**Background**
Integrators who build welding cells for small and middling metalworking shops need a floor-mounted, six-axis arc welding robot arm, complete with wire feeder and torch. We build industrial robots and sell them through these integrators. Cabinet, welding source and wire spool stand apart and already exist.

**Goals**
- Carry 6 kg at the tool flange and reach 1,374 mm from the turning axis to the wrist's bending axis.
- Reach 150°/s on the three main axes and 330°/s on the three wrist axes.
- Turn 150° each way at the floor, and roll the wrist 170° each way.
- Return to a taught point within 0.15 mm.
- Weld at 350 A with 1.2 mm wire, fed at up to 12 m/min.
- Hold every axis when power fails, and know its position when power returns.
- Stop an overrun of a main axis at full speed without lasting harm to the arm's structure.
- Give way and stop if the torch is struck. A new torch neck must find the old tool point.

**Constraints**
- 2,000 a year, at a middle price.
- No more than 200 kg with its welding equipment, so that a workshop crane can place it.
- Floor plates have four M16 threads on a 300 mm square.
- The tool face follows ISO 9409-1-40-4-M6.
- The cabinet has six servo amplifiers on 200 V three-phase, for 3,350 W of motors in all. Argon arrives at 2 bar.
- Spatter, grinding dust and fume are everywhere. Cables must last through constant twisting.
- We machine and assemble; castings come from outside. Large pieces can't carry the cost of permanent moulds, and assembly is by hand with ordinary tools.

**Design reasoning**

**What a stretched arm asks of each axis**

I start with the arm level and straight. My weight budget is 18 kg for the upper arm, 14 kg for the elbow with its drives, 7 kg for feeder and cable, 6 kg for roll shaft and fork, 2.5 kg for the head and 6 kg of payload. At their distances from the shoulder, 0.29, 0.67, 0.61, 1.02, 1.32 and 1.40 m, these make 36.7 kg m, or 360 N m. The same sum gives about 110 N m at the elbow and 15 N m at the bend. Elbow, feeder and wrist also sit some 0.10, 0.28 and 0.135 m above the elbow's axis, or 5.3 kg m. With the forearm tilted to its worst, the elbow carries √(11.2² + 5.3²) × 9.81 = 122 N m, and the shoulder about 372 N m. With the wrist bent square, the roll axis sees the same 15 N m.

Reach follows from three lengths. The shoulder stands 160 mm ahead of the turning axis, the upper arm is 570 mm long, and the wrist lies 630 mm along and 135 mm above the elbow: 160 + 570 + √(630² + 135²) = 1,374 mm.

**One arm beside the body, not a yoke**

A yoke round the elbow would share the load between two bearings, but needs two aligned seats and leaves the motors and harness in each other's way. I put one arm on one side and the motors on the other. The forearm comes back to the robot's middle plane, only 49 mm from the shoulder reducer's seat. That reducer's bearings are rated at 1,666 N m, twice the turn drive's whole peak of 820 N m. A turn overrun is harsher: up to 19 kN on the stop pin makes 19 × 0.178 = 3.4 kN m, most of it through this reducer.

The arm is a closed box. Take a midline of 145 by 58 mm and 8 mm walls: its torsion constant is 4 × 8,410² × 8 / 406 = 5.6 million mm⁴. Open on one side, the same walls give 261 × 8³ / 3 = 45,000 mm⁴. The box costs a core, but the mouths that hold the core's ends also let the harness in and out.

**Six drives inside 3,350 W**

| Axis | Motor | Total ratio | Rated torque | Speed |
|---|---|---|---|---|
| Turn | 750 W | 144.5 | 276 N m | 170°/s |
| Shoulder | 1,500 W | 121 | 412 N m | 190°/s |
| Elbow | 750 W | 121 | 167 N m | 190°/s |
| Roll | 150 W | 83.3 | 25 N m | 370°/s |
| Bend | 100 W | 86.7 | 22 N m | 375°/s |
| Twist | 100 W | 50 | 7 N m | 600°/s |

Cycloidal reducers carry the main axes on their own bearings, so no separate main bearings are needed. Strain wave units keep the wrist small. The fastest motor is the bend's: 62.5 rpm × 86.7 = 5,420 rpm, within the 6,000 rpm usual for this size.

All six motors have brakes. At the shoulder 7.8 N m × 121 = 944 N m holds the 372 N m load; at the bend 0.38 × 86.7 = 33 N m holds 15.

**Keeping the middle of turn and roll open**

A motor on the turning axis would be simplest, but seven lines must rise there, the largest 16 mm thick. The turn motor therefore stands behind the axis and drives a 111-tooth gear on a hollow reducer. A steel tube of 44 mm bore keeps the lines out of the grease. The roll motor is likewise set aside, with a belt to a hollow reducer and an 18 mm shaft bore for two wrist leads.

Each twisting line has 0.6 m of loose length. The turn then asks 170 / 0.6 = 283° per metre and the roll 190 / 0.6 = 317°, within the 360° usual for torsion cables; the types, welding cable and gas hose included, are still to be chosen for it. Rubber grips keep the twist off the sockets.

**Motors in the wrist, not shafts through the forearm**

Bend and twist could be driven from the elbow by nested shafts and bevel gears, but these would fill the forearm and add backlash. Two small motors in the wrist weigh 1.47 kg and add about 9 N m at the elbow, which has 45 N m to spare. The bend motor lies across the fork, with a belt to its reducer. The twist motor stands in line with its reducer in the nose, and the twist axis lies 28 mm beside the bend axis.

**Stops that spare the castings**

Turn and elbow stop on soft S355 pins with TPU tyres. The turn pin is 20 mm thick and stands 45 mm free. The drive's peak puts 820 / 0.178 = 4.6 kN on it; even at the tip that is 4,600 × 45 / 785 = 264 MPa, below yield. A full-speed overrun bends the pin, which is drawn out by its thread and renewed. The turret overhangs the turn's pin and must be lifted off first. The shoulder has a 40 mm polyurethane bumper at each end of its range, estimated to take 200 J in 14 mm.

**The feeder rides on the elbow**

A feeder on the floor would unload the arm but push wire through a far longer torch cable. On the elbow it costs 7 × 0.61 × 9.81 = 42 N m at the shoulder. Two geared rolls turn at 160 × 32 / 44 = 116 rpm; with the wire 19.7 mm from their axes, that feeds 14.4 m/min. Frame and pinion are phenolic laminate, so the welding voltage stays off motor and bracket.

A sprung holder with a switch gives way when the torch is struck. The neck's collar has a pin that enters a slot in the torch body, so a new neck seats at the same angle; the collar's shoulder sets its depth.

**What is cast, cut and turned**

Sand casting needs only patterns and core boxes at 2,000 a year. The base is ductile iron, which tolerates the stop's shock; the turret is cast iron, low down where its weight loads only the turn. Upper arm, elbow, forearm, fork and head are A356. Their bearing seats are milled after casting. The domed covers and the harness duct are small enough to earn die-casting tools, and drafted walls suit them. Plates are laser-cut. Steel gears are hobbed and case-hardened; shafts and tool flange are turned from C45. Motors, reducers, bearings, seals, belts and cable fittings are bought.

**Building it upward and opening it again**

The turret receives its turn reducer, goes onto the base and is screwed from below. Cable tube, motors, shoulder reducer and upper arm follow, then elbow, forearm, wrist, feeder and torch. Bearings and nearly all dowels are pressed on the bench, before they can load a finished joint. The roll flange's screws are reached through a 36 mm hole in the fork, which is then plugged.

The encoder cells come out with their cover. Grease nipples and outlets serve the main reducers, and gauge pins or keys set every axis's zero.

**Against the brief**

- **Payload:** not yet shown. With the load at the flange, the shoulder uses about 372 of 412 N m, under a tenth to spare on a guessed budget, so the links must be weighed and the sum redone. A 6 kg load may sit only 7 / 58.9 = 119 mm off the twist axis or, on that axis, about 120 mm ahead of the flange, where the bend reaches its 22 N m.
- **Reach and speeds:** met, at 1,374 mm, 170°/s and 370°/s for the slowest axis of each group.
- **Travel:** met at the turn, with ±170°, as long as the wire conduit from the separate spool is laid with enough slack to follow. The roll's drive and inner leads allow ±190°, but whether the torch cable outside follows is to be tested.
- **Repeatability:** to be tested.
- **Welding:** wire speed met at 14.4 m/min; heating at 350 A and gas flow at 2 bar to be tested.
- **Power failure:** the brakes hold the loads above, but roll and bend rely on their belts. A broken one drops its axis, so belt life and change interval must be worked out. Back-up cells keep the encoder counts; to be tested.
- **Overrun, torch collision and neck exchange:** to be tested. Before that, the shoulder bearings' momentary limit and the turret's cast-iron stop boss must be checked against the pin's 19 kN.
- **Mass:** met on the budget of 168 kg; to be weighed.
- **Floor, tool face and supply:** met, with 18 mm holes for M16 on a 300 mm square, four M6 threads on a 40 mm circle, and six motors of 3,350 W in all.
- **Spatter, dust and cable life:** to be tested.
- **Volume and price:** processes suit 2,000 a year; not costed. Hand assembly with ordinary tools is to be tried.

Four weak spots remain. The turret's gear dome may hold a casting void, so the first castings must be sectioned there. The wrist reducers' flange sizes are estimates to settle with the supplier. The head folds back with only about 2 mm to spare; casting tolerances must be summed against it, and the bend's range cut if need be. The torch cable runs outside, so it may limit roll and twist before their drives do; its length or path must then change.

design.py (build123d, millimetres) builds the pieces and their assembly, and ends with product, the parts list, where each made piece names the folder of its shop programs. Its other words: bodies: what moves as one, the first standing still; joins: how the copies of a body hold; joints: a tree, each at 0 in the pose drawn; after: joints that move first; holds_by: the pair that keeps a setting, or hand, or load; couples: gears, screws, belts and cables; followers: pushed along until they touch; springs: their two ends; cables: drawn only; order: each copy with the way it comes from, and how far; show: about six seconds of the product at work; stands: false if it is held, hung or bolted down; mounted: what a wall, door or bench holds; yearly: how many are made in a year; spec: the ratings, loads, sizes and flows of such a product; turn: leaves its place by turning; drives: what moves each axis; tools: tool points with their payload; unit: two parts of one bought reducer or screw. Part 1 of 6:

FILE: design.py
"""Six-axis arc welding robot, 6 kg payload and 1374 mm reach, with wire feeder and torch.

Each link is drawn upright about its own joint: +x is the motor side, -y is forward.
"""

import functools
import math
from typing import NamedTuple

from build123d import *


# ---------------------------------------------------------------- axes and pose

SHOULDER_Y, SHOULDER_Z = -160, 425
ARM_LENGTH = 570
ROLL_Z = 135  # forearm axis above the elbow axis
FOREARM_LENGTH = 630
TWIST_Z = 28  # twist axis beside the bend axis
FLANGE_Y = -203  # tool flange from the bend axis
SHOULDER_ANGLE, ELBOW_ANGLE, BEND_ANGLE, TWIST_ANGLE = -22, 3, 97, 25
TORCH_AT, TORCH_TILT = (122, 0, 80), -12.5
FEEDER_AT, FEEDER_TILT = (20, -42, 280), -5

DRAFT = 1.5
STOCK = 3  # machining allowance on castings
LEAD_IN = 0.5
EDGE_BREAK = 0.3  # round the machined faces of base and turret
PLAY = 0.04  # off a spigot's diameter
PILOT_PLAY = 0.02  # off the pilots of bought motors and reducers, h7
HUB_PLAY = 0.1  # on the seat of a reducer's carrier, which centres no gear
GRIP = 0.04  # interference of a press fit
SEAT_GRIP = 0.025  # off a bearing's housing bore, N7
SHAFT_GRIP = 0.015  # on a bearing's journal, m5
SHAFT_SLIP = 0.02  # off the journal of a bearing that floats, g6
CORD, GLAND_DEPTH = 2, 1.6  # the O-rings are squeezed by a fifth
DRILL_POINT, FLAT_DRILL = 140, 25  # larger drills carry inserts and leave a flat floor
PITCH = {3: 0.5, 4: 0.7, 5: 0.8, 6: 1, 8: 1.25, 10: 1.5, 12: 1.75, 16: 2, 22: 1.5}
CLEAR = {3: 3.4, 4: 4.5, 5: 5.5, 6: 6.6, 8: 9, 10: 11, 12: 13.5, 16: 18}
CAP_HEAD = {3: (5.5, 2.5), 4: (7, 3), 5: (8.5, 4), 6: (10, 5), 8: (13, 6), 10: (16, 8), 12: (18, 10), 16: (24, 14)}  # head, key
SUNK_HEAD = {4: (8.96, 2.5)}  # head, key
UP = (Align.CENTER, Align.CENTER, Align.MIN)
SIDES = (-1, 1)


def on_x(x, y=0, z=0, way=1):
    """A face that looks along x; its own x is y."""
    return Plane((x, y, z), x_dir=(0, 1, 0), z_dir=(way, 0, 0))


def on_y(y, x=0, z=0, way=1):
    return Plane((x, y, z), x_dir=(1, 0, 0), z_dir=(0, way, 0))


def on_z(z, x=0, y=0, way=1):
    return Plane((x, y, z), x_dir=(1, 0, 0), z_dir=(0, 0, way))


def polar(radius, angle, centre=(0, 0)):
    return centre[0] + radius * math.cos(math.radians(angle)), centre[1] + radius * math.sin(math.radians(angle))


def circle(diameter, count, start=0):
    return [polar(diameter / 2, start + 360 * k / count) for k in range(count)]


def box(u0, u1, v0, v1, *radius):
    return [(u0, v0, *radius), (u1, v0, *radius), (u1, v1, *radius), (u0, v1, *radius)]


def rectangle(width, height, *radius):
    return box(-width / 2, width / 2, -height / 2, height / 2, *radius)


def flipped(points):
    """The same points as a face that looks the other way sees them."""
    return [(u, -v, *rest) for u, v, *rest in points]


FLOOR = Location()
ARM = Pos(0, SHOULDER_Y, SHOULDER_Z) * Rot(SHOULDER_ANGLE, 0, 0)
ELBOW = ARM * Pos(0, 0, ARM_LENGTH) * Rot(ELBOW_ANGLE, 0, 0)
FORK = ELBOW * Pos(0, -FOREARM_LENGTH, ROLL_Z)
HEAD = FORK * Rot(BEND_ANGLE, 0, 0)
TOOL = HEAD * on_y(FLANGE_Y, 0, TWIST_Z, -1).location * Rot(0, 0, 90 + TWIST_ANGLE)
TORCH_IN_TOOL = Pos(TORCH_AT) * Rot(0, TORCH_TILT, 0)
TORCH = TOOL * TORCH_IN_TOOL
FEEDER_IN_ELBOW = Pos(FEEDER_AT) * Rot(FEEDER_TILT, 0, 0)
FEEDER = ELBOW * FEEDER_IN_ELBOW

# ---------------------------------------------------------------- sketches and features


def outline(corners, plane=Plane.XY):
    """A sketch through corners (u, v) or (u, v, radius)."""
    area = sum(a[0] * b[1] - b[0] * a[1] for a, b in zip(corners, [*corners[1:], corners[0]]))
    face = Face(Wire.make_polygon([(*c[:2], 0) for c in corners[:: 1 if area > 0 else -1]]))
    for u, v, radius in (c for c in corners if len(c) > 2):
        face = face.fillet_2d(radius, [face.vertices().sort_by_distance((u, v, 0))[0]])
    return plane * face


def disc(diameter, u=0, v=0):
    return Face(Wire.make_circle(diameter / 2, Plane((u, v, 0))))


def oval(z, x0, x1, y0, y1, fullness, middle=0):
    """A level section of four arcs. Fullness of each quarter: 0.55 is an ellipse, 0.9 nearly square."""
    tips = [Vector(x1, middle, z), Vector(0, y1, z), Vector(x0, middle, z), Vector(0, y0, z)]
    centre = Vector(0, middle, z)
    quarters = zip(tips, tips[1:] + tips[:1], fullness)
    return Face(Wire([Edge.make_bezier(a, a + (b - centre) * k, b + (a - centre) * k, b) for a, b, k in quarters]))


def drafted(sketch, below, above, plane=Plane.XY, edge=0, draft=DRAFT):
    """A cast body that tapers both ways from its sketch, with rounded far edges."""
    sketch = sketch if isinstance(sketch, Face) else outline(sketch)
    with BuildPart() as body:
        for height, turned_over in ((above, False), (below, True)):
            if height:
                half = Solid.extrude_taper(sketch, (0, 0, height), draft)
                half = half.fillet(edge, half.faces().sort_by(Axis.Z)[-1].edges()) if edge else half
                add(plane * (half.mirror(Plane.XY) if turned_over else half))
    return body.part


def prism(sketch, height, plane=Plane.XY):
    return plane * Solid.extrude(sketch if isinstance(sketch, Face) else outline(sketch), (0, 0, height))


def rod(diameter, low, high, plane=Plane.XY):
    return Solid.make_cylinder(diameter / 2, high - low, plane.offset(low))


def spun(profile, plane=Plane.XY):
    """A profile of (radius, z), revolved."""
    return plane * Solid.revolve(outline(profile, Plane.XZ), 360, Axis.Z)


class Turned(NamedTuple):
    """A turned piece: its outside and its bore as (diameter, z), both with z rising."""
    outside: list
    inside: list

    def profile(self):
        """Radius and z all round, with a lead-in on each square outer edge."""
        bore = self.inside or [(0, self.outside[0][1]), (0, self.outside[-1][1])]
        points, result = [Vector(d / 2, z) for d, z in [*self.outside, *bore[::-1]]], []
        for before, here, after in zip([points[-1], *points], points, [*points[1:], points[0]]):
            a, b = here - before, after - here
            square = a.normalized().cross(b.normalized()).Z > 0.999 and here.X > 1.5 and min(a.length, b.length) > 1.3
            result += [here - a.normalized() * LEAD_IN, here + b.normalized() * LEAD_IN] if square else [here]
        return [(round(p.X, 4), round(p.Y, 4)) for p in result]

    def sketch(self):
        return outline(self.profile(), Plane.XZ)


class Holes(NamedTuple):
    """Drilled, tapped or reamed holes under a face. head: diameter and depth of a counterbore; over: metal above the face; cone: a countersink;
    fine: the pitch of a fine thread."""
    plane: Plane
    points: list
    d: float
    depth: float
    kind: str = "drill"
    through: bool = False
    head: tuple = ()
    over: float = 0
    cone: float = 0
    fine: float = 0

    @property
    def pitch(self):
        return self.fine or PITCH.get(self.d, 0)

    @property
    def drill(self):
        return {"drill": self.d, "ream": self.d - 0.2, "tap": round(self.d - self.pitch + 0.001, 1)}[self.kind]

    @property
    def drilled(self):
        return self.depth + (3 * self.pitch if self.kind == "tap" else 1 if self.through or self.kind == "ream" else 0)

    def cutters(self):
        point = self.drill / 2 / math.tan(math.radians(DRILL_POINT / 2)) * (self.drill <= FLAT_DRILL)
        mouth = [(self.head[0] / 2, self.over), (self.head[0] / 2, -self.head[1]), (self.d / 2, -self.head[1])] if self.head else [(self.d / 2, self.over)]
        mouth = [(self.cone / 2, 0), (self.d / 2, (self.d - self.cone) / 2)] if self.cone else mouth
        step = [(self.d / 2, -self.depth), (self.drill / 2, -self.depth)] if self.kind != "drill" else []
        one = spun([(0, self.over), *mouth, *step, (self.drill / 2, -self.drilled), (0, -self.drilled - point)])
        return [self.plane.location * Pos(*p) * one for p in self.points]

    def threads(self):
        ends = [[list(self.plane.from_local_coords((*p, z))) for z in (0, -self.depth)] for p in self.points]
        return [{"male": False, "d": self.d, "pitch": self.pitch, "from": a, "to": b} for a, b in ends]


def tapped(plane, points, size, depth, through=False, fine=0):
    return Holes(plane, points, size, depth, "tap", through, fine=fine)


def passing(plane, points, size, depth, sunk=None, over=0):
    """Clearance holes for screws of a size, counterbored if their heads are sunk."""
    return Holes(plane, points, CLEAR[size], depth, "drill", True, () if sunk is None else (CAP_HEAD[size][0] + 1.5, sunk), over)


def reamed(plane, points, d, depth, through=False):
    return Holes(plane, points, d, depth, "ream", through)


def clocking(plane, point, d):
    """The hole for a dowel that clocks a piloted flange, in the face that looks at the dowel's own."""
    return Holes(plane, flipped([point]), d + 0.2, d + 1)


class Bore(NamedTuple):
    """A stepped seat under a face: (diameter, depth) from the mouth inward, each step with a lead-in."""
    plane: Plane
    steps: list
    over: float = 0

    def cutters(self):
        profile, top = [(0, self.over)], self.over
        for d, depth in self.steps:
            profile += [(d / 2, top)] if top > 0 else [(d / 2 + LEAD_IN, top), (d / 2, top - LEAD_IN)]
            profile.append((d / 2, top := -depth))
        return [spun([*profile, (0, top)], self.plane)]


class Flat(NamedTuple):
    """A machined face, open all round; a spigot of diameter island may stay on it."""
    plane: Plane
    corners: list
    over: float
    island: float = 0

    def cutters(self):
        layer = prism(self.corners, self.over, self.plane)
        return [layer - rod(self.island, 0, self.over, self.plane) if self.island else layer]


class Pocket(NamedTuple):
    """A milled pocket, from its floor up."""
    plane: Plane
    corners: list
    over: float

    def cutters(self):
        return [prism(self.corners, self.over, self.plane)]


class Slot(NamedTuple):
    """A milled slot with round ends, from its floor up."""
    plane: Plane
    start: tuple
    end: tuple
    width: float
    over: float

    def cutters(self):
        run, radius = Vector(self.end) - Vector(self.start), self.width / 2
        shape = prism(box(0, run.length, -radius, radius), self.over) + [rod(self.width, 0, self.over, on_z(0, u)) for u in (0, run.length)]
        return [self.plane.location * Pos(*self.start) * Rot(0, 0, math.degrees(math.atan2(run.Y, run.X))) * shape]


def dowel_slot(face, radius, angle, d, depth):
    """A dowel lies closely between the sides of a radial slot, and so clocks a piloted flange without fighting its pilot."""
    return Slot(face.offset(-depth), polar(radius - 0.5, angle), polar(radius + 0.5, angle), d, depth)


ZERO_KEY, ZERO_PIN = 4, 6


def zero_notch(face, angle, inner, outer, depth=3, width=ZERO_KEY):
    """At an axis's zero, a gauge key goes into the notches of both its links at once."""
    return Slot(face.offset(-depth), polar(inner + width / 2, angle), polar(outer + width / 2, angle), width, depth)


def machine(*features):
    for feature in features:
        add(feature.cutters(), mode=Mode.SUBTRACT)


class Plate(NamedTuple):
    """A flat piece: holes are (u, v, diameter), slots (u, v, width, travel, angle), keyed holes (u, v, diameter, width across two flats)."""
    corners: list
    thickness: float
    holes: list = []
    slots: list = []
    keyed: list = []

    def sketch(self):
        with BuildSketch() as flat:
            add(outline(self.corners))
            for u, v, d in self.holes:
                with Locations((u, v)):
                    Circle(d / 2, mode=Mode.SUBTRACT)
            for u, v, width, travel, angle in self.slots:
                with Locations((u, v)):
                    SlotCenterToCenter(travel, width, angle, mode=Mode.SUBTRACT)
            for u, v, d, across in self.keyed:
                add(disc(d, u, v) & outline(box(u - across / 2, u + across / 2, v - d, v + d)), mode=Mode.SUBTRACT)
        return flat.face()


def sized(points, diameter):
    return [(u, v, diameter) for u, v in points]


def flat_piece(plate, *features):
    with BuildPart() as piece:
        extrude(plate.sketch(), plate.thickness, dir=(0, 0, 1))
        machine(*features)
    return piece.part


def turned_piece(shape, *features):
    with BuildPart() as piece:
        revolve(shape.sketch(), Axis.Z)
        machine(*features)
    return piece.part


class Gear(NamedTuple):
    """Involute spur teeth of 20 degrees from z = low to high, with a tooth on +x."""
    module: float
    teeth: int
    low: float
    high: float
    backlash: float = 0.08

    @property
    def tip(self):
        return self.module * (self.teeth + 2)

    def cutters(self):
        pitch, pressure = self.module * self.teeth / 2, math.radians(20)
        base, root, top = pitch * math.cos(pressure), pitch - 1.25 * self.module, self.tip / 2 + 0.2

        def flank(r, side):
            roll = math.acos(min(base / r, 1))
            half = (math.pi * self.module / 2 + self.backlash) / (2 * pitch) - math.tan(pressure) + pressure + math.tan(roll) - roll
            return Vector(*polar(r, side * math.degrees(half)), self.low)

        start = max(base, root)
        edges = [Edge.make_line(flank(r, 1), flank(r, -1)) for r in (root, top)]
        for side in (1, -1):
            edges.append(Edge.make_three_point_arc(*(flank(r, side) for r in (start, pitch, top))))
            if start > root:
                edges.append(Edge.make_line(flank(root, side), flank(start, side)))
        gap = Solid.extrude(Face(Wire(edges)), (0, 0, self.high - self.low))
        return [Rot(0, 0, 360 * (k + 0.5) / self.teeth) * gap for k in range(self.teeth)]


# ---------------------------------------------------------------- bought drives


class Motor(NamedTuple):
    """A flanged AC servo motor. Its face lies on z = 0 and its shaft points up; stator, brake and length count back from the face."""
    name: str
    grams: int
    flange: float
    diagonal: float
    plate: float
    stator: float
    brake: float
    length: float
    tail: float
    pilot: float
    pilot_height: float
    pcd: float
    screw: int
    shaft: float
    reach: float
    key: float

    @property
    def points(self):
        return circle(self.pcd, 4, 45)

    @property
    def key_top(self):
        return self.shaft / 2 + 0.4 * self.key

    @property
    def end_thread(self):
        return tapped(on_z(self.reach), [(0, 0)], *((6, 16) if self.shaft > 10 else (3, 8)))


SERVO = "AC servo motor 200 V {} W, {} N m, with 24 V brake {} N m and 17-bit absolute encoder"
SHOULDER_MOTOR = Motor(SERVO.format(1500, 4.78, 7.8), 8200, 130, 165, 12, 84, 112, 157, 100, 110, 5, 145, 8, 22, 45, 8)
MAIN_MOTOR = Motor(SERVO.format(750, 2.39, 3.8), 3600, 90, 120, 9, 86, 118, 137, 72, 80, 3, 100, 6, 19, 35, 6)
ROLL_MOTOR = Motor(SERVO.format(150, 0.48, 0.48), 800, 40, 54, 5, 70, 94, 118, 32, 30, 2.5, 46, 4, 8, 25, 0)
BEND_MOTOR = Motor("flat " + SERVO.format(100, 0.32, 0.38), 850, 60, 80, 6, 42, 64, 80, 50, 50, 3, 70, 4, 8, 20, 0)
TWIST_MOTOR = Motor(SERVO.format(100, 0.32, 0.38), 620, 40, 54, 5, 42, 63, 81, 32, 30, 2.5, 46, 4, 8, 20, 3)
SHAFT_FLAT = 0.5
AIR_GAP = 0.5


def motor_section(m):
    """The body's section, with a groove along each corner for the screws."""
    with BuildSketch() as section:
        Rectangle(m.flange, m.flange)
        Circle(m.pcd / 2 + 1, mode=Mode.INTERSECT)
        with Locations(*m.points):
            Circle(CAP_HEAD[m.screw][0] / 2 + 1, mode=Mode.SUBTRACT)
    return section.face()


def make_motor_stator(m):
    with BuildPart() as stator:
        with BuildSketch():
            Rectangle(m.flange, m.flange)
            Circle(m.diagonal / 2, mode=Mode.INTERSECT)
            with Locations(*m.points):
                Circle(CLEAR[m.screw] / 2, mode=Mode.SUBTRACT)
        extrude(amount=-m.plate)
        extrude(motor_section(m), m.stator, dir=(0, 0, -1))
        Cylinder((m.pilot - PILOT_PLAY) / 2, m.pilot_height, align=UP)
        add(rod(0.56 * m.flange + 2 * AIR_GAP, 3 - m.stator, -m.plate), mode=Mode.SUBTRACT)
        Hole(m.shaft / 2 + 0.03)
    return stator.part


def make_motor_rotor(m):
    with BuildPart() as rotor:
        add(rod(m.shaft, -m.brake - 6, m.reach))
        chamfer(rotor.edges().sort_by(Axis.Z)[-1], LEAD_IN)
        add(rod(0.56 * m.flange, 3.3 - m.stator, -m.plate - 0.3))  # magnets
        add(rod(0.6 * m.flange, -m.stator - 7, -m.stator - 3))  # brake disc
        add(rod(0.6 * m.tail, -m.brake - 6, -m.brake - 4))  # code disc
        if m.key:
            add(prism(box(0, m.key_top, -m.key / 2, m.key / 2), 0.45 * m.reach - 1, on_z(0.55 * m.reach)))
        else:
            add(prism(box(m.shaft / 2 - SHAFT_FLAT, m.shaft, -m.shaft, m.shaft), m.reach, on_z(m.pilot_height + 1)), mode=Mode.SUBTRACT)
        if m.key:
            machine(m.end_thread)
    return rotor.part


def make_motor_brake(m):
    with BuildPart() as brake:
        extrude(on_z(-m.brake) * motor_section(m), m.brake - m.stator, dir=(0, 0, 1))
        add(rod(0.6 * m.flange + 2, -m.stator - 7.3, -m.stator - 2.7), mode=Mode.SUBTRACT)
        Hole(m.shaft / 2 + AIR_GAP, m.length)
    return brake.part


def make_motor_encoder(m):
    with BuildPart() as cap:
        with BuildSketch(on_z(-m.length, m.flange / 4)):  # keyed socket for the power and signal plugs
            RectangleRounded(m.flange / 2, 0.42 * m.tail, 0.06 * m.tail)
        extrude(amount=m.length - m.brake)
        fillet(cap.faces().sort_by(Axis.Z)[0].edges(), 0.04 * m.tail)
        radius, rim = m.tail / 2, 0.05 * m.tail
        add(spun([(0, -m.length), (radius, -m.length, 0.13 * m.tail), (radius, -m.brake - rim), (radius + rim, -m.brake - rim, 0.3 * rim),
                  (radius + rim, -m.brake), (0, -m.brake)]))
        add(rod(0.8 * m.tail, -m.brake - 9, -m.brake), mode=Mode.SUBTRACT)
    return cap.part


class Cycloid(NamedTuple):
    """A two-stage cycloidal reducer with its own main bearings. The case seats on z = 0; the carrier's face looks up."""
    name: str
    grams: int
    ratio: float
    flange: float
    thickness: float
    pilot: float
    pilot_depth: float
    body: float
    body_top: float
    carrier: float
    back: float
    face: float
    case_points: list
    case_screw: int
    face_points: list
    face_screw: int
    sleeve: float
    dowel: tuple


# Only the flanges of shoulder and elbow lie open
TURN_GEARING = Cycloid("cycloidal reducer, hollow, size 50C, 32.54 to 1, 490 N m, main bearings 1764 N m", 14600, 32.54,
                       222, 22, 182, 20, 184, 38, 160, 24, 44, circle(204, 8, 22.5), 10, circle(132, 9, 30), 10, 92, polar(66, 90))
SHOULDER_GEARING = Cycloid("cycloidal reducer, size 40E, 121 to 1, 412 N m, main bearings 1666 N m", 9300, 121,
                           190, 24, 160, 22, 160, 36, 135, 30, 44, circle(175, 16, 11.25), 8, circle(96, 6), 12, 35, polar(48, 90))
ELBOW_GEARING = Cycloid("cycloidal reducer, size 20E, 121 to 1, 167 N m, main bearings 882 N m", 4700, 121,
                        145, 20, 124, 19, 123, 30, 105, 25, 38, circle(135, 16, 11.25), 6, circle(72, 6), 10, 30, polar(36, 90))
SUN_BACK, SUN_BORE = 30, 54
CARRIER_DOWEL, SUMP_AT = 8, (31, 31)
SUN_THREADS = tapped(on_z(-SUN_BACK, way=-1), circle(80, 6), 5, 10)


def make_cycloid_case(c):
    with BuildPart() as case:
        revolve(Turned([(c.pilot - PILOT_PLAY, -c.pilot_depth), (c.pilot - PILOT_PLAY, 0), (c.flange, 0), (c.flange, c.thickness),
                        (c.body, c.thickness), (c.body, c.body_top)],
                       [(c.carrier - 0.05, -c.pilot_depth), (c.carrier - 0.05, c.body_top)]).sketch(), Axis.Z)
        add(rod(c.carrier + 10.2, -0.1, c.thickness + 0.1), mode=Mode.SUBTRACT)  # the pin ring, between the main bearings
        machine(passing(on_z(c.thickness), c.case_points, c.case_screw, c.thickness))
    return case.part


def cycloid_threads(c):
    return tapped(on_z(c.face), c.face_points, c.face_screw, 1.7 * c.face_screw)


def cycloid_dowel(c):
    return reamed(on_z(c.face), [c.dowel], CARRIER_DOWEL, 12)


def make_cycloid_carrier(c):
    with BuildPart() as carrier:
        add(rod(c.carrier - PILOT_PLAY, -c.back, c.face))
        chamfer(carrier.edges().filter_by(GeomType.CIRCLE), LEAD_IN)
        add(rod(c.carrier + 10, 0, c.thickness))  # the two discs
        hollow = c is TURN_GEARING
        add(rod(c.sleeve + 0.6, -c.back, c.thickness if hollow else c.face), mode=Mode.SUBTRACT)
        if hollow:
            Hole(SUN_BORE / 2)
            machine(Holes(on_z(c.face), flipped([SUMP_AT]), 6, c.face - c.thickness, through=True))  # grease passage
        machine(cycloid_threads(c), cycloid_dowel(c))
    return carrier.part


def make_sun_gear():
    top, d = TURN_GEARING.thickness - 0.1, TURN_GEARING.sleeve
    return turned_piece(Turned([(d, -SUN_BACK), (d, top)], [(SUN_BORE, -SUN_BACK), (SUN_BORE, top)]), SUN_THREADS)


INPUT_STEM = 38  # from the motor shaft's end to the input gear's


def keyway(m, low, high):
    return prism(box(0, m.key_top + 0.3, -m.key / 2, m.key / 2), high - low, on_z(low))


def make_input_gear(c, m):
    """The reducer's own input gear, drawn from the motor's face."""
    end = m.reach + INPUT_STEM
    with BuildPart() as gear:
        revolve(Turned([(c.sleeve, 8), (c.sleeve, m.reach + 6), (m.shaft, m.reach + 12), (m.shaft, end)],
                       [(m.shaft, 8), (m.shaft, m.reach), (CLEAR[6], m.reach), (CLEAR[6], end)]).sketch(), Axis.Z)
        add(keyway(m, 8, m.reach), mode=Mode.SUBTRACT)
    return gear.part


class Wave(NamedTuple):
    """A strain wave unit with a crossed roller bearing. Its flange stands on z = 0; the output looks up."""
    name: str
    grams: int
    ratio: int
    flange: float
    thickness: float
    points: list
    body: float
    depth: float
    face: float
    output: float
    output_foot: float
    face_points: list
    shaft: float
    pilot: float
    dowel: tuple = ()


# The wrist reducers have the ratings of their frame sizes; their flanges are estimates
ROLL_GEARING = Wave("strain wave reducer, hollow unit 20, 50 to 1, 25 N m, bore 21", 1380, 50,
                    95, 8, circle(84, 12), 74, 25.5, 19, 62, 2, circle(46, 8), 26, 1)
BEND_GEARING = Wave("strain wave reducer, full-length cup unit 17 with input shaft and crossed roller bearing, 80 to 1, 22 N m", 680, 80,
                    74, 6, circle(66, 8, 22.5), 56, 9, 30, 46, 6, circle(30, 8), 8, 4, polar(19, 22.5))
TWIST_GEARING = Wave("strain wave reducer, full-length high-torque cup unit 14 with crossed roller bearing, 50 to 1, 7 N m", 400, 50,
                     54, 18, circle(47, 8, 22.5), 41, 7, 25, 38, 12, circle(17, 6), 28, 4, polar(15.5, -90))
PILOT_SEAT, WRIST_DOWEL, TWIST_TAIL = 3.5, 4, 36  # the outputs of bend and twist stand proud of their housings and enter the seats of their links
ROLL_INPUT_END, ROLL_INPUT_HUB, ROLL_BORE = -31.5, 34, 21
ROLL_INPUT_THREADS = tapped(on_z(ROLL_INPUT_END, way=-1), circle(27.5, 6), 3, 4.5)
BEND_INPUT_END = -24


def wave_threads(w):
    return tapped(on_z(w.face), w.face_points, 4, 8)


def wave_dowel(w):
    return reamed(on_z(w.face), [w.dowel], WRIST_DOWEL, 6)


def make_wave_housing(w):
    with BuildPart() as case:
        add(rod((TWIST_TAIL if w is TWIST_GEARING else w.body) - PLAY, -w.depth, 0))
        chamfer(case.edges().sort_by(Axis.Z)[0], LEAD_IN)
        add(rod(w.body - PLAY, 0, w.face - w.pilot))
        Cylinder((w.flange - PLAY) / 2, w.thickness, align=UP)
        machine(passing(on_z(w.thickness), w.points, 3, w.thickness))
        add(rod(w.output + 0.2, w.output_foot, w.face), mode=Mode.SUBTRACT)
        Hole(w.shaft / 2 + 0.1)
    return case.part


def make_wave_output(w):
    with BuildPart() as output:
        add(rod(w.output - PILOT_PLAY, w.output_foot + 0.1, w.face))
        chamfer(output.edges().filter_by(GeomType.CIRCLE), LEAD_IN)
        machine(wave_threads(w))
        if w is ROLL_GEARING:
            Hole(w.shaft / 2 + 0.1)
        else:
            machine(wave_dowel(w))
        if w is TWIST_GEARING:  # room for the generator's screw
            add(rod(8, w.output_foot, w.output_foot + 4), mode=Mode.SUBTRACT)
    return output.part


def make_roll_wave_generator():
    with BuildPart() as shaft:
        add(rod(ROLL_GEARING.shaft, ROLL_INPUT_END, ROLL_GEARING.face + 1))
        add(rod(ROLL_INPUT_HUB - PILOT_PLAY, ROLL_INPUT_END, -ROLL_GEARING.depth - 0.4))
        chamfer(shaft.faces().sort_by(Axis.Z)[0].edges(), 0.3)
        Hole(ROLL_BORE / 2)
        machine(ROLL_INPUT_THREADS)
    return shaft.part


def make_bend_wave_generator():
    d = BEND_GEARING.shaft
    with BuildPart() as shaft:
        add(rod(d, BEND_INPUT_END, BEND_GEARING.output_foot - 0.1))
        add(prism(box(d / 2 - SHAFT_FLAT, d, -d, d), 14, on_z(BEND_INPUT_END)), mode=Mode.SUBTRACT)
    return shaft.part


GENERATOR_SEAT, GENERATOR_WEB = 10, 1.9


def make_twist_wave_generator():
    """Keyed; a screw draws its web against the end of the motor's shaft, and takes the thrust both ways."""
    start = -TWIST_GEARING.depth
    with BuildPart() as hub:
        add(rod(TWIST_GEARING.shaft, start, GENERATOR_SEAT + GENERATOR_WEB))
        add([rod(TWIST_MOTOR.shaft, start, GENERATOR_SEAT), keyway(TWIST_MOTOR, start, GENERATOR_SEAT)], mode=Mode.SUBTRACT)
        Hole(CLEAR[3] / 2)
    return hub.part


# One pulley of each pair has no outer rim, so that the belt slides on. Belts and pulleys, HTD 3M
BELT_PITCH, BELT_BACK, BELT_LAND, PULLEY_RIM = 3, 0.8, 0.38, 1.2


class Pulley(NamedTuple):
    teeth: int
    belt: float
    hub: float
    bore: float
    rims: int = 2

    @property
    def radius(self):
        return self.teeth * BELT_PITCH / (2 * math.pi)

    @property
    def length(self):
        return self.hub + self.belt + 0.6 + 2 * PULLEY_RIM

    @property
    def set_screw(self):
        return tapped(on_x(PULLEY_HUB / 2, 0, self.hub / 2), [(0, 0)], 3, PULLEY_HUB / 2 - self.bore / 2 + SHAFT_FLAT)


PULLEY_HUB = 16
ROLL_PULLEY, ROLL_MOTOR_PULLEY = Pulley(40, 9, 0, ROLL_BORE), Pulley(24, 9, 7.5, 8, rims=1)
BEND_PULLEY, BEND_MOTOR_PULLEY = Pulley(26, 6, 5, 8, rims=1), Pulley(24, 6, 5, 8)
ROLL_CENTRES, BEND_CENTRES = 41.3, 105  # belts of 180 and 285 mm


def make_pulley(p):
    with BuildPart() as pulley:
        with BuildSketch(on_z(p.hub)):
            Circle(p.radius - BELT_LAND)
            with PolarLocations(p.radius - BELT_LAND - 0.3, p.teeth):
                Circle(0.95, mode=Mode.SUBTRACT)
        extrude(amount=p.length - p.hub)
        with Locations(*[(0, 0, p.hub), (0, 0, p.length - PULLEY_RIM)][:p.rims]):
            Cylinder(p.radius + 1.5, PULLEY_RIM, align=UP)
        if p.hub:
            Cylinder(PULLEY_HUB / 2, p.hub, align=UP)
            machine(p.set_screw)
        Hole(p.bore / 2)
    return pulley.part


def make_belt(first, second, centres):
    """Back and cords of a toothed belt round two pulleys; its teeth are left off."""
    lean = math.degrees(math.acos((first.radius - second.radius) / centres))
    with BuildPart() as belt:
        for grow, mode in ((BELT_BACK, Mode.ADD), (-BELT_LAND, Mode.SUBTRACT)):
            a, b, far = first.radius + grow, second.radius + grow, (centres, 0)
            with BuildSketch():
                with BuildLine():
                    ThreePointArc(polar(a, lean), (-a, 0), polar(a, -lean))
                    Line(polar(a, -lean), polar(b, -lean, far))
                    ThreePointArc(polar(b, -lean, far), (centres + b, 0), polar(b, lean, far))
                    Line(polar(b, lean, far), polar(a, lean))
                make_face()
            extrude(amount=first.belt / 2, both=True, mode=mode)
    return belt.part


# ---------------------------------------------------------------- standard parts

# Bore, outside and width of bearings and lip seals
GEAR_BEARING, ROLL_BEARING, PIVOT_BEARING, PRESSURE_BEARING = (60, 78, 10), (35, 47, 7), (40, 52, 7), (8, 24, 8)
TURN_SEAL, SHOULDER_SEAL, ELBOW_SEAL, ROLL_SEAL = (50, 72, 8), (35, 52, 7), (30, 47, 7), (35, 52, 7)


def make_ring(bore, outside, width):
    with BuildPart() as ring:
        Cylinder(outside / 2, width, align=UP)
        Hole(bore / 2)
    return ring.part


def ball_track(bore, outside, width, play=0):
    return Solid.make_torus((bore + outside) / 4, 0.14 * (outside - bore) + play, on_z(width / 2))


def make_inner_ring(bore, outside, width):
    with BuildPart() as ring:
        add(make_ring(bore, bore + 0.32 * (outside - bore), width))
        add(ball_track(bore, outside, width, 0.05), mode=Mode.SUBTRACT)
    return ring.part


def make_outer_ring(bore, outside, width):
    """With its balls and seals."""
    with BuildPart() as ring:
        add([make_ring(bore + 0.32 * (outside - bore) + 0.1, outside, width), ball_track(bore, outside, width)])
    return ring.part


def make_lip_seal(bore, outside, width):
    r, room = bore / 2, (outside - bore) / 2
    case = [(0.93, 0), (1, 0.1), (1, 0.9), (0.93, 1), (0.72, 1), (0.72, 0.28)]
    lip = [(0.3, 0.28), (0.36, 0.88), (0.23, 0.95), (0, 0.76), (0, 0.68), (0.2, 0.28), (0.22, 0)]
    with BuildPart() as seal:
        add(spun([(r + a * room, b * width) for a, b in case] + [(r + a * width, b * width) for a, b in lip]))
    return seal.part


@functools.cache
def make_cap_screw(size, length):
    head, key = CAP_HEAD[size]
    with BuildPart() as screw:
        add(spun([(0, -length), (0.4 * size, -length), (size / 2, 0.1 * size - length), (size / 2, 0), (head / 2, 0),
                  (head / 2, 0.9 * size), (0.45 * head, size), (0, size)]))
        with BuildSketch(on_z(size)):
            RegularPolygon(key / 2, 6, major_radius=False)
        extrude(amount=-0.55 * size, mode=Mode.SUBTRACT)
    return screw.part


def make_countersunk_screw(size, length):
    """ISO 10642; the top of its head lies on z = 0."""
    head, key = SUNK_HEAD[size]
    with BuildPart() as screw:
        add(spun([(0, -length), (0.4 * size, -length), (size / 2, 0.1 * size - length), (size / 2, (size - head) / 2), (head / 2, 0), (0, 0)]))
        with BuildSketch():
            RegularPolygon(key / 2, 6, major_radius=False)
        extrude(amount=-0.4 * size, mode=Mode.SUBTRACT)
    return screw.part


def make_pin(diameter, low, high):
    with BuildPart() as pin:
        add(rod(diameter, low, high))
        chamfer(pin.edges().filter_by(GeomType.CIRCLE), 0.08 * diameter)
    return pin.part


def make_flanged_sleeve(bore, outside, length, flange, height):
    """Grommets, plugs and bushes: the flange stands on z = 0."""
    with BuildPart() as sleeve:
        Cylinder(flange / 2, height, align=UP)
        fillet(sleeve.edges().sort_by(Axis.Z)[-1], min(0.4 * height, 2))
        add(rod(outside, -length, 0))
        if bore:
            Hole(bore / 2)
    return sleeve.part


def make_snap_bush(bore, outside, length, flange, height):
    """A flanged sleeve with a rounded mouth."""
    with BuildPart() as bush:
        add(make_flanged_sleeve(bore, outside, length, flange, height))
        fillet(bush.edges().filter_by(GeomType.CIRCLE).group_by(Axis.Z)[-1].sort_by(SortBy.RADIUS)[0], 0.6 * height)
    return bush.part


SQUEEZE = 0.6  # rubber grommets are this much larger than their holes


def make_grommet(hole, wall, leads):
    """Its flange stands on z = 0 and its lip catches behind the wall; leads are (u, v, diameter)."""
    shank, rim = (hole + SQUEEZE) / 2, hole / 2 + 3
    with BuildPart() as grommet:
        add(spun([(0, -wall - 4), (shank - 1, -wall - 4), (shank + 1.5, -wall - 1), (shank + 1.5, -wall), (shank, -wall), (shank, 0), (rim, 0), (rim, 4, 1.5),
                  (0, 4)]))
        add([rod(d, -wall - 4, 4, on_z(0, u, v)) for u, v, d in leads], mode=Mode.SUBTRACT)
    return grommet.part


def make_cable_grip(hole, length, leads):
    """A slit rubber plug. Its bore squeezes it onto the leads, which are (u, v, diameter)."""
    with BuildPart() as grip:
        Cylinder(hole / 2 + SQUEEZE, length, align=UP)
        chamfer(grip.edges().filter_by(GeomType.CIRCLE), 2 * SQUEEZE)
        add([rod(d, 0, length, on_z(0, u, v)) for u, v, d in leads], mode=Mode.SUBTRACT)
    return grip.part


class Gland(NamedTuple):
    """A screwed gland that grips a cable, or locks in the corrugations of a conduit. It stands on z = 0."""
    thread: int
    length: float
    flats: float
    height: float
    holds: float
    bore: float

    def seat(self, face, wall):
        return tapped(face, [(0, 0)], self.thread, wall, True, GLAND_PITCH)


CONDUIT_D, WELD_CABLE_D, MOTOR_LEAD_D, GLAND_PITCH, LOCKNUT = 34, 16, 9, 1.5, 4
CONDUIT_GLAND, WELD_GLAND, LEAD_GLAND = Gland(32, 8, 42, 28, CONDUIT_D, 27), Gland(25, 10, 30, 30, WELD_CABLE_D, 18), Gland(16, 8, 19, 23, MOTOR_LEAD_D, 10)


def make_gland(g):
    radius = g.flats / 2 - 0.5
    with BuildPart() as gland:
        with BuildSketch():
            RegularPolygon(g.flats / 2, 6, major_radius=False)
        extrude(amount=g.height / 4)
        add(spun([(0, -g.length), (g.thread / 2, -g.length), (g.thread / 2, 0), (radius, 0), (radius, g.height, 3), (0, g.height)]))
        add([rod(g.bore, -g.length, g.height / 4), rod(g.holds, g.height / 4, g.height)], mode=Mode.SUBTRACT)
    return gland.part


KNEE_RADIUS, KNEE_HEIGHT, KNEE_SOCKET = 26, 46, 22


def make_conduit_knee():
    """The conduit's gland with a square bend, which leads along x."""
    g, neck = CONDUIT_GLAND, CONDUIT_D + 2
    socket = on_x(KNEE_RADIUS, 0, KNEE_HEIGHT)
    with BuildPart() as knee:
        with BuildLine() as path:
            FilletPolyline((0, 0, 0), (0, 0, KNEE_HEIGHT), socket.offset(1).origin, radius=KNEE_RADIUS)
        with BuildSketch():
            Circle(neck / 2)
            Circle(g.bore / 2, mode=Mode.SUBTRACT)
        sweep(path=path.wire())
        add([make_nut(g.bore, g.flats, g.height / 4), Pos(0, 0, -g.length) * make_ring(g.bore, g.thread, g.length),
             socket.location * make_ring(g.holds, g.flats - 1, KNEE_SOCKET)])
    return knee.part


def make_nut(d, flats, height):
    with BuildPart() as nut:
        with BuildSketch():
            RegularPolygon(flats / 2, 6, major_radius=False, rotation=30)
            Circle(d / 2, mode=Mode.SUBTRACT)
        extrude(amount=height)
    return nut.part


NUT = {5: (5, 8, 4.7), 6: (6, 10, 3.2)}  # ISO 4032 and ISO 4035
CLIP_WIDTH, CLIP_WALL, CLIP_LEG, CLIP_SCREW = 15, 3, 2, 6


def clip_axis(d):
    """Where a P-clip holds its cable, seen from the foot of its screw."""
    return d / 2 + CLIP_WALL + CLIP_SCREW, 0, d / 2 + CLIP_WALL


def make_clip(d):
    reach, _, height = clip_axis(d)
    half = CLIP_WIDTH / 2
    with BuildPart() as clip:
        extrude(outline([(-half, -half, 6), (reach, -half), (reach, half), (-half, half, 6)]), CLIP_LEG)
        add(on_y(-half, reach, height).location * make_ring(d, d + 2 * CLIP_WALL - 0.2, CLIP_WIDTH))
        Hole(CLEAR[CLIP_SCREW] / 2)
    return clip.part


GREASE_PLUG, GREASE_PLUG_PITCH = 8, 1


def make_grease_plug():
    """DIN 906 M8 x 1."""
    with BuildPart() as plug:
        add(make_pin(GREASE_PLUG, -GREASE_PLUG, 0))
        with BuildSketch():
            RegularPolygon(2, 6, major_radius=False)
        extrude(amount=-4, mode=Mode.SUBTRACT)
    return plug.part


def make_grease_nipple():
    with BuildPart() as nipple:
        with BuildSketch():
            RegularPolygon(3.5, 6, major_radius=False)
        extrude(amount=3)
        add(spun([(0, -5), (3, -5), (3, 3), (2.2, 5), (3.2, 7.5), (2, 10), (0, 10)]))
    return nipple.part


EYE_SHANK = 20.5


def make_lifting_eye():
    """DIN 580 M12."""
    with BuildPart() as eye:
        add(spun([(0, -EYE_SHANK), (6, -EYE_SHANK), (6, 0), (15, 0), (15, 4), (10, 10), (0, 10)]))
        with Locations(Pos(0, 0, 28) * Rot(90, 0, 0)):
            Torus(21, 5.5)
    return eye.part


def make_o_ring(inside):
    """It lies on the floor of its gland, z = 0."""
    with BuildPart() as ring:
        with Locations((0, 0, GLAND_DEPTH / 2)):
            Torus((inside + CORD) / 2, CORD / 2)
    return ring.part


EARTH_LUG_THICKNESS, EARTH_LUG_END = 1, (11.5, 0, 2.5)


def make_earth_lug():
    with BuildPart() as lug:
        Cylinder(5, EARTH_LUG_THICKNESS, align=UP)
        extrude(outline(box(0, 8, -1.5, 1.5)), EARTH_LUG_THICKNESS)
        add(rod(4.8, 5.5, EARTH_LUG_END[0], on_x(0, 0, EARTH_LUG_END[2])))
        Hole(2.65)
    return lug.part


# The elbow's stop is a mild steel pin that stands free in a well of the arm. It bears the drive's peak torque without yielding; a full-speed
# overrun bends it and spares the casting, and it is drawn out by its thread and renewed
ELBOW_PIN_D, ELBOW_PIN_SEAT, ELBOW_PIN_FREE, ELBOW_WELL_D, ELBOW_WELL_DEPTH, BUFFER_D = 16, 36, 24, 22, 5, 20
ELBOW_PIN = Turned([(ELBOW_PIN_D + GRIP, -ELBOW_PIN_SEAT), (ELBOW_PIN_D + GRIP, ELBOW_PIN_FREE)], [])
ELBOW_PIN_THREAD = tapped(on_z(ELBOW_PIN_FREE), [(0, 0)], 8, 10)


def make_elbow_stop_pin():
    return turned_piece(ELBOW_PIN, ELBOW_PIN_THREAD)


def make_stop_buffer():
    """A tyre, stretched round the elbow's stop pin."""
    section = [(BUFFER_D, 0), (BUFFER_D - 0.7, ELBOW_PIN_FREE), (ELBOW_PIN_D - 0.2, ELBOW_PIN_FREE), (ELBOW_PIN_D - 0.9, 0)]
    with BuildPart() as buffer:
        add(spun([(d / 2, z) for d, z in section]))
    return buffer.part


# At both ends of the shoulder's range the arm's body lands on a bumper, which takes the 200 J of a full-speed overrun in 14 mm at 29 kN
BUMPER_D, BUMPER_HEIGHT, BUMPER_STUD, BUMPER_STUD_LENGTH = 40, 40, 10, 15


def make_bumper():
    with BuildPart() as bumper:
        Cylinder(BUMPER_D / 2, BUMPER_HEIGHT, align=UP)
        fillet(bumper.edges().sort_by(Axis.Z)[-1], 3)
        add(rod(BUMPER_STUD, -BUMPER_STUD_LENGTH, 0))
    return bumper.part


# ---------------------------------------------------------------- base

FOOT, FOOT_HEIGHT, ANCHOR_SQUARE = 360, 20, 300
DRUM_D, DRUM_HEIGHT, DRUM_WALL = 328, 149, 12
DECK_TOP, DECK_UNDER = 88, 66  # seat of the turn reducer
DUCT_WIDTH, DUCT_END, DUCT_TOP = 190, 215, 131
DUCT_ROOF = DUCT_TOP + 2  # as cast, round the spot face of the buffer
TURN_STOP_RADIUS, TURN_KEY = 178, 6
CABLE_TUBE_D, DECK_RING = TURN_SEAL[0], 100
DECK_RIM, SOCKET_FACE = on_z(DECK_TOP + 4), on_y(DUCT_END, 0, 68)
SOCKETS = {  # panel hole, and its place across and below the plate's middle
    "Motor socket": (56, (-42, 16)), "Signal socket": (32, (51, -19)), "Gas coupling": (14, (8, 38)), "Welding terminal": (24, (42, 32)),
    "Grease outlet": (12, (16, 12)),
}
SOCKET_PLATE_THREADS = tapped(SOCKET_FACE, rectangle(164, 100), 5, 9)
CABLE_TUBE_THREADS = tapped(on_z(DECK_UNDER, way=-1), circle(64, 4, 45), 4, 8)
# The turn's stop is a mild steel pin that stands free in a well. It bears the drive's peak torque without yielding; a full-speed overrun of
# 215 J bends it by 15 mm, at less than 19 kN, and it is drawn out by its thread and renewed. The turret's stop screw bears 28 kN
STOP_PIN_D, STOP_PIN_FOOT, STOP_WELL_FLOOR, STOP_PIN_TOP, TURN_BUFFER_D, TURN_STOP_SCREW = 20, 70, 104, 149, 30, 16
STOP_PIN = Turned([(STOP_PIN_D + SHAFT_GRIP, STOP_PIN_FOOT), (STOP_PIN_D + SHAFT_GRIP, STOP_PIN_TOP)], [])
STOP_PIN_THREAD = tapped(on_z(STOP_PIN_TOP), [(0, 0)], 8, 12)
STOP_WELL = on_z(STOP_WELL_FLOOR, 0, TURN_STOP_RADIUS)
SUMP_THREAD = tapped(on_z(DECK_UNDER, *SUMP_AT, -1), [(0, 0)], 5, 7)  # the old grease leaves under the turn reducer
BASE_EARTH_THREAD = tapped(on_z(DECK_UNDER, -34, 34, -1), [(0, 0)], 5, 11)
ANCHOR_HOLES = passing(on_z(0, way=-1), rectangle(ANCHOR_SQUARE, ANCHOR_SQUARE), 16, FOOT_HEIGHT)
BASE_DRAINS = Holes(on_z(DECK_TOP - 2), [polar(125, 22.5 + 45 * k) for k in (0, 3, 4, 5, 6, 7)], 6.6, 15, through=True)
BASE_CUTS = [
    Flat(on_z(0, way=-1), box(-185, 185, -228, 185), STOCK + 1),
    Bore(on_z(DECK_UNDER, way=-1), [(160, 0), (CABLE_TUBE_D + 2.7 * CORD, GLAND_DEPTH)], STOCK + 1),
    CABLE_TUBE_THREADS, BASE_EARTH_THREAD, SUMP_THREAD, Holes(SUMP_THREAD.plane, [(0, 0)], SUMP_THREAD.drill, DECK_TOP - DECK_UNDER),
    Bore(DECK_RIM, [(200, 0), (TURN_GEARING.carrier + HUB_PLAY, 4), (DECK_RING + 2 * CORD, 4 + GLAND_DEPTH), (CABLE_TUBE_D, DECK_TOP - DECK_UNDER + 5)],
         STOCK + 1),
    passing(on_z(DECK_TOP), flipped(TURN_GEARING.face_points), TURN_GEARING.face_screw, DECK_TOP - DECK_UNDER),
    clocking(on_z(DECK_TOP), TURN_GEARING.dowel, CARRIER_DOWEL), zero_notch(on_z(DRUM_HEIGHT), 180, 142, DRUM_D / 2, 4, TURN_KEY),
    ANCHOR_HOLES, *[Bore(on_z(FOOT_HEIGHT, *p), [(36, 1.5), (ANCHOR_HOLES.d, 3)]) for p in ANCHOR_HOLES.points],
    Bore(on_z(DUCT_TOP, 0, TURN_STOP_RADIUS), [(TURN_BUFFER_D + 1, 0)], STOCK + 1),
    Pocket(STOP_WELL, rectangle(50, 24, 10.5), DUCT_TOP - STOP_WELL_FLOOR + STOCK + 1),
    reamed(STOP_WELL, [(0, 0)], STOP_PIN_D, STOP_WELL_FLOOR - STOP_PIN_FOOT),
    Flat(SOCKET_FACE, rectangle(200, 150), 8),
    Pocket(SOCKET_FACE.offset(-18), box(-74, 74, -43, 52, 12), 18),
    SOCKET_PLATE_THREADS,
]


@functools.cache
def base_room():
    """The room for the harness."""
    parting = on_z(-STOCK)
    with BuildPart() as under:
        add(drafted(disc(DRUM_D - 2 * DRUM_WALL), 30, 75, parting, 6))
        add(drafted(box(-81, 81, 90, DUCT_END - 12, 10), 29, 74, parting, 6))
        add(drafted(box(-76, 76, 164, DUCT_END - 13, 8), 0, 115, parting, 3))
        for half, foot in ((34, STOP_WELL_FLOOR - 10), (23, STOP_PIN_FOOT - 8)):  # iron round the stop pin's well and seat
            add(drafted(box(-half, half, 154, DUCT_END, 8), 120 - foot, 0, on_z(120), 3), mode=Mode.SUBTRACT)
        add(drafted(disc(176), 75 - DECK_UNDER + STOCK, 0, on_z(75), 3), mode=Mode.SUBTRACT)
        for angle in (0, 45, 135, 180, 225, 270, 315):  # ribs
            add(Rot(0, 0, angle) * drafted(box(84, 160, -6, 6), 38, 0, on_z(74), 3), mode=Mode.SUBTRACT)
    return under.part


@functools.cache
def base_outside():
    parting, inside = on_z(-STOCK), DRUM_D - 2 * DRUM_WALL
    with BuildPart() as casting:
        add(drafted(rectangle(FOOT, FOOT, 30), 0, FOOT_HEIGHT + STOCK, parting, 3))
        add(drafted(disc(DRUM_D), 0, DRUM_HEIGHT + STOCK, parting, 2))
        fillet([e for e in casting.edges().filter_by(GeomType.CIRCLE) if e.radius > 100 and abs(e.arc_center.Z - FOOT_HEIGHT) < 0.1], 6)
        add(drafted(box(-DUCT_WIDTH / 2, DUCT_WIDTH / 2, 90, DUCT_END + 6, 10), 0, DUCT_ROOF + STOCK, parting, 4))
        add(drafted(disc(inside - 6), DRUM_HEIGHT + 1 - (DECK_TOP - 2), 0, on_z(DRUM_HEIGHT + 1), 6), mode=Mode.SUBTRACT)
        add(drafted(disc(188), 0, 8 + STOCK, on_z(DECK_TOP - 4)))
        add(prism([(-163, 116), (-156.5, DRUM_HEIGHT + 1), (-170, DRUM_HEIGHT + 1)], 100, on_x(-50)), mode=Mode.SUBTRACT)  # bevel on the rim's front
    return casting.part


def make_base():
    with BuildPart() as base:
        add(base_outside())
        add(base_room(), mode=Mode.SUBTRACT)
        machine(BASE_DRAINS, *BASE_CUTS)
    return base.part


SOCKET_DEPTH, SOCKET_NUT, SOCKET_FLAT = 16, 4, 1.5
PLATE_EARTH_AT = (-44, -34)  # on the plate's back, a patch round this hole and the seats of the sockets' nuts stay bare of powder

SOCKET_PLATE = Plate(rectangle(178, 116, 6), 3, sized([*SOCKET_PLATE_THREADS.points, PLATE_EARTH_AT], CLEAR[5]),
                     keyed=[(*at, d + 0.4, d - 2 * SOCKET_FLAT + 0.2) for d, at in SOCKETS.values()])


def make_connector_plate():
    return flat_piece(SOCKET_PLATE)


def make_socket(d):
    """A keyed round panel socket, held by its nut; two flats on its shank keep it from turning in the plate."""
    with BuildPart() as socket:
        add(spun([(0, -SOCKET_DEPTH), (d / 2, -SOCKET_DEPTH), (d / 2, 0), (d / 2 + 4, 0), (d / 2 + 4, 4), (d / 2, 4), (d / 2, 24),
                  (d / 2 - 3, 24), (d / 2 - 3, 10), (0, 10)]))
        add(prism(box(d / 2 - 4.5, d / 2 - 2, -1, 1), 12, on_z(10)))
        add([prism(box(side * (d / 2 - SOCKET_FLAT), side * d, -d, d), SOCKET_DEPTH, on_z(-SOCKET_DEPTH)) for side in SIDES], mode=Mode.SUBTRACT)
    return socket.part


def make_socket_nut(d):
    return make_nut(d, d + 5, SOCKET_NUT)


def make_turn_stop_pin():
    return turned_piece(STOP_PIN, STOP_PIN_THREAD)


def make_turn_buffer():
    """A tyre, stretched round the stop pin."""
    height = STOP_PIN_TOP - DUCT_TOP
    section = [(TURN_BUFFER_D, 0), (TURN_BUFFER_D - 0.7, height), (STOP_PIN_D - 0.2, height), (STOP_PIN_D - 0.9, 0)]
    with BuildPart() as buffer:
        add(spun([(d / 2, z) for d, z in section]))
    return buffer.part


TURN_SEAT = on_z(DECK_TOP + TURN_GEARING.face, way=-1)
GEAR_Z, TUBE_FLANGE, TUBE_LENGTH, TUBE_BORE = 160, 4, 138, 44
TUBE_BUSH = (41, TUBE_BORE + 0.1, 10, 49.5, 4)  # keeps the harness off the tube's rims
# A rubber grip in the tube's foot holds each line, so that the bends below it and the sockets take none of the turn's twist
GRIP_Z, GRIP_LENGTH = DECK_UNDER - TUBE_FLANGE + TUBE_BUSH[2], 20
TUBE_LINES = {"welding": (7.5, -9, WELD_CABLE_D), "arm": (-10, -6.5, 14), "shoulder motor": (-12.5, 7, MOTOR_LEAD_D), "turn motor": (-4, 14, 8),
              "signal": (13, 5.5, 9), "gas": (1, 4, 8), "earth": (6, 14.5, 3)}  # place, diameter
CENTRE_TEETH, PINION_TEETH = Gear(1.5, 111, 0, 16), Gear(1.5, 25, 0, 19)
TURN_CENTRES = CENTRE_TEETH.module * (CENTRE_TEETH.teeth + PINION_TEETH.teeth) / 2
CABLE_TUBE = Turned([(74, -TUBE_FLANGE), (74, 0), (CABLE_TUBE_D - PLAY, 0), (CABLE_TUBE_D - PLAY, TUBE_LENGTH - 2), (CABLE_TUBE_D - 1.5, TUBE_LENGTH)],
                    [(TUBE_BORE, -TUBE_FLANGE), (TUBE_BORE, TUBE_LENGTH)])
CABLE_TUBE_HOLES = passing(on_z(-TUBE_FLANGE, way=-1), CABLE_TUBE_THREADS.points, 4, TUBE_FLANGE)
GEAR_JOURNAL = GEAR_BEARING[0] + SHAFT_GRIP
CENTRE_GEAR = Turned([(CENTRE_TEETH.tip, 0), (CENTRE_TEETH.tip, CENTRE_TEETH.high), (65, CENTRE_TEETH.high), (65, 20), (GEAR_JOURNAL, 20),
                      (GEAR_JOURNAL, 29.5)],
                     [(TURN_GEARING.sleeve, 0), (TURN_GEARING.sleeve, 2), (SUN_BORE, 2), (SUN_BORE, 29.5)])
CENTRE_GEAR_HOLES = passing(on_z(CENTRE_TEETH.high), SUN_THREADS.points, 5, 14, sunk=6)
GREASE_HOLES = passing(on_z(CENTRE_TEETH.high), circle(130, 4, 45), 8, CENTRE_TEETH.high)
PINION_HUB, PINION_HUB_END = 33, -11
PINION = Turned([(PINION_HUB, PINION_HUB_END), (PINION_HUB, 0), (PINION_TEETH.tip, 0), (PINION_TEETH.tip, PINION_TEETH.high)],
                [(MAIN_MOTOR.shaft, PINION_HUB_END), (MAIN_MOTOR.shaft, PINION_TEETH.high)])
PINION_THREAD = tapped(on_y(PINION_HUB / 2, 0, PINION_HUB_END / 2), [(0, 0)], 4, (PINION_HUB - MAIN_MOTOR.shaft) / 2, True)
PINION_WASHER = (6.4, 26, 2)


def make_cable_tube():
    return turned_piece(CABLE_TUBE, CABLE_TUBE_HOLES)


def make_centre_gear():
    return turned_piece(CENTRE_GEAR, CENTRE_GEAR_HOLES, GREASE_HOLES, CENTRE_TEETH)


def make_turn_pinion():
    with BuildPart() as pinion:
        revolve(PINION.sketch(), Axis.Z)
        add(keyway(MAIN_MOTOR, PINION_HUB_END, PINION_TEETH.high), mode=Mode.SUBTRACT)
        machine(PINION_THREAD, PINION_TEETH)
    return pinion.part


# ---------------------------------------------------------------- turret

TURRET_WALL = 10
SKIRT_Z, LEDGE_Z, HOOD_Z, CHEEK_Z = 152, 215, 282, 328
PORT_WALL_X, NECK_X, NECK_BACK = -76, -46, -22
STOP_BOSS_FRONT, STOP_BOSS_FOOT = -195, SKIRT_Z - 5
TURRET_ROWS = [  # z, x0, x1, y0, y1, fullness of the quarters from rear left round
    (140, -176, 176, -183, 201, (0.66, 0.58, 0.55, 0.55)),
    (205, -175, 174, -185, 201, (0.70, 0.60, 0.55, 0.56)),
    (270, -162, 162, -200, 200, (0.80, 0.68, 0.58, 0.64)),
    (335, -146, 147, -224, 199, (0.82, 0.70, 0.66, 0.71)),
    (400, -132, 130, -244, 198, (0.82, 0.70, 0.74, 0.72)),
]
COLLAR_D, COLLAR_BORE, COLLAR_RIM = 194, 177, 96
SHOULDER_SEAT = on_x(-49, SHOULDER_Y, SHOULDER_Z, -1)
SHOULDER_MOTOR_SEAT = on_x(4, SHOULDER_Y, SHOULDER_Z)
TURN_MOTOR_SEAT = on_z(194, 0, TURN_CENTRES)
TURN_SEAL_Z, PINION_ROOM, DOME_TOP, MOTOR_BOSS_TOP = 192, 46, 197, 196.5
# With the shoulder 24 degrees back, the centre of mass hangs under the line between the two eyes
EYE_SEATS = [on_z(416, 142, -29), on_z(428, -14, -42)]
SIDE_FACE, BATTERY_FACE = on_x(157), on_x(184, 130, 241)
SIDE_PAD = [(-124, 232, 8), (-42, 232, 8), (-42, 343, 8), (-156, 333, 8)]
SIDE_WINDOW = [(-108, 250, 8), (-70, 250, 8), (-70, 312, 8), (-126, 312, 8)]
CONDUIT_PORT, WELD_PORT, LEAD_PORT = on_x(PORT_WALL_X, -60, 246, -1), on_x(PORT_WALL_X, -112, 255, -1), on_z(338, 116, -72)
BUMPER_X, BUMPER_ROOT = -101, Plane(Pos(PORT_WALL_X + 8, -162.7, 236) * Rot(52, 0, 0))
# The arm meets the bumpers 91.5 degrees back and 157 forward; the front one stands on the drafted side of its boss
BUMPER_SEATS = [on_z(218, BUMPER_X, 114), Plane(BUMPER_ROOT.location * Rot(0, -DRAFT, 0) * Pos(BUMPER_X - BUMPER_ROOT.origin.X, 0))]

TURN_CASE_THREADS = tapped(TURN_SEAT, TURN_GEARING.case_points, TURN_GEARING.case_screw, 20)
TURN_MOTOR_THREADS = tapped(TURN_MOTOR_SEAT, MAIN_MOTOR.points, MAIN_MOTOR.screw, 9)
TURN_STOP_THREAD = tapped(on_z(SKIRT_Z, way=-1), [(0, TURN_STOP_RADIUS)], TURN_STOP_SCREW, 28)
SHOULDER_CASE_THREADS = tapped(SHOULDER_SEAT, SHOULDER_GEARING.case_points, SHOULDER_GEARING.case_screw, 18)
SHOULDER_MOTOR_THREADS = tapped(SHOULDER_MOTOR_SEAT, SHOULDER_MOTOR.points, SHOULDER_MOTOR.screw, 15)
HOOD_THREADS = tapped(on_z(HOOD_Z), [(-66, 36), (-66, 120), (118, 36), (118, 120)], 5, 9)
SIDE_THREADS = tapped(SIDE_FACE, [(-117, 241), (-61, 241), (-61, 332), (-142, 324)], 5, 9)
BATTERY_THREADS = tapped(BATTERY_FACE, rectangle(78, 62), 5, 9)
EYE_THREADS = [Holes(EYE_SEATS[0], [(0, 0)], 12, 24, "tap", head=(33, 0), over=6), tapped(EYE_SEATS[1], [(0, 0)], 12, 24)]
EYE_OPENING = Pocket(EYE_SEATS[1], box(-40, -10, -16, 16, 10.5), 32)  # this seat is open to the web's side, so that its wall ends blunt
BUMPER_THREADS = [tapped(seat, [(0, 0)], BUMPER_STUD, BUMPER_STUD_LENGTH + 1) for seat in BUMPER_SEATS]
SHOULDER_NIPPLE = on_z(SHOULDER_Z + 87, -21, SHOULDER_Y + 32)
TURN_PORTS = tapped(on_z(DOME_TOP), [(58, 58)], 6, 20, True)  # grease goes in above the gears, and through the reducer to the outlet in the base
TURRET_DRAINS = Holes(on_z(SKIRT_Z, way=-1), flipped([(92, 92), (74, 122), (72, 152), (-20, 163)]), 6.6, 16, through=True)
SHOULDER_ZERO = (4, -110)  # with the arm upright, a gauge pin goes through its finger into the turret


def weep_groove(seat, m):
    """It leads grease that gets past a seal out under the motor's flange, away from the brake."""
    depth = m.pilot_height + 2.5
    return Pocket(seat.offset(-depth), box(-11, 11, -m.flange / 2 - 9, -8, 10.5), depth + STOCK + 1)
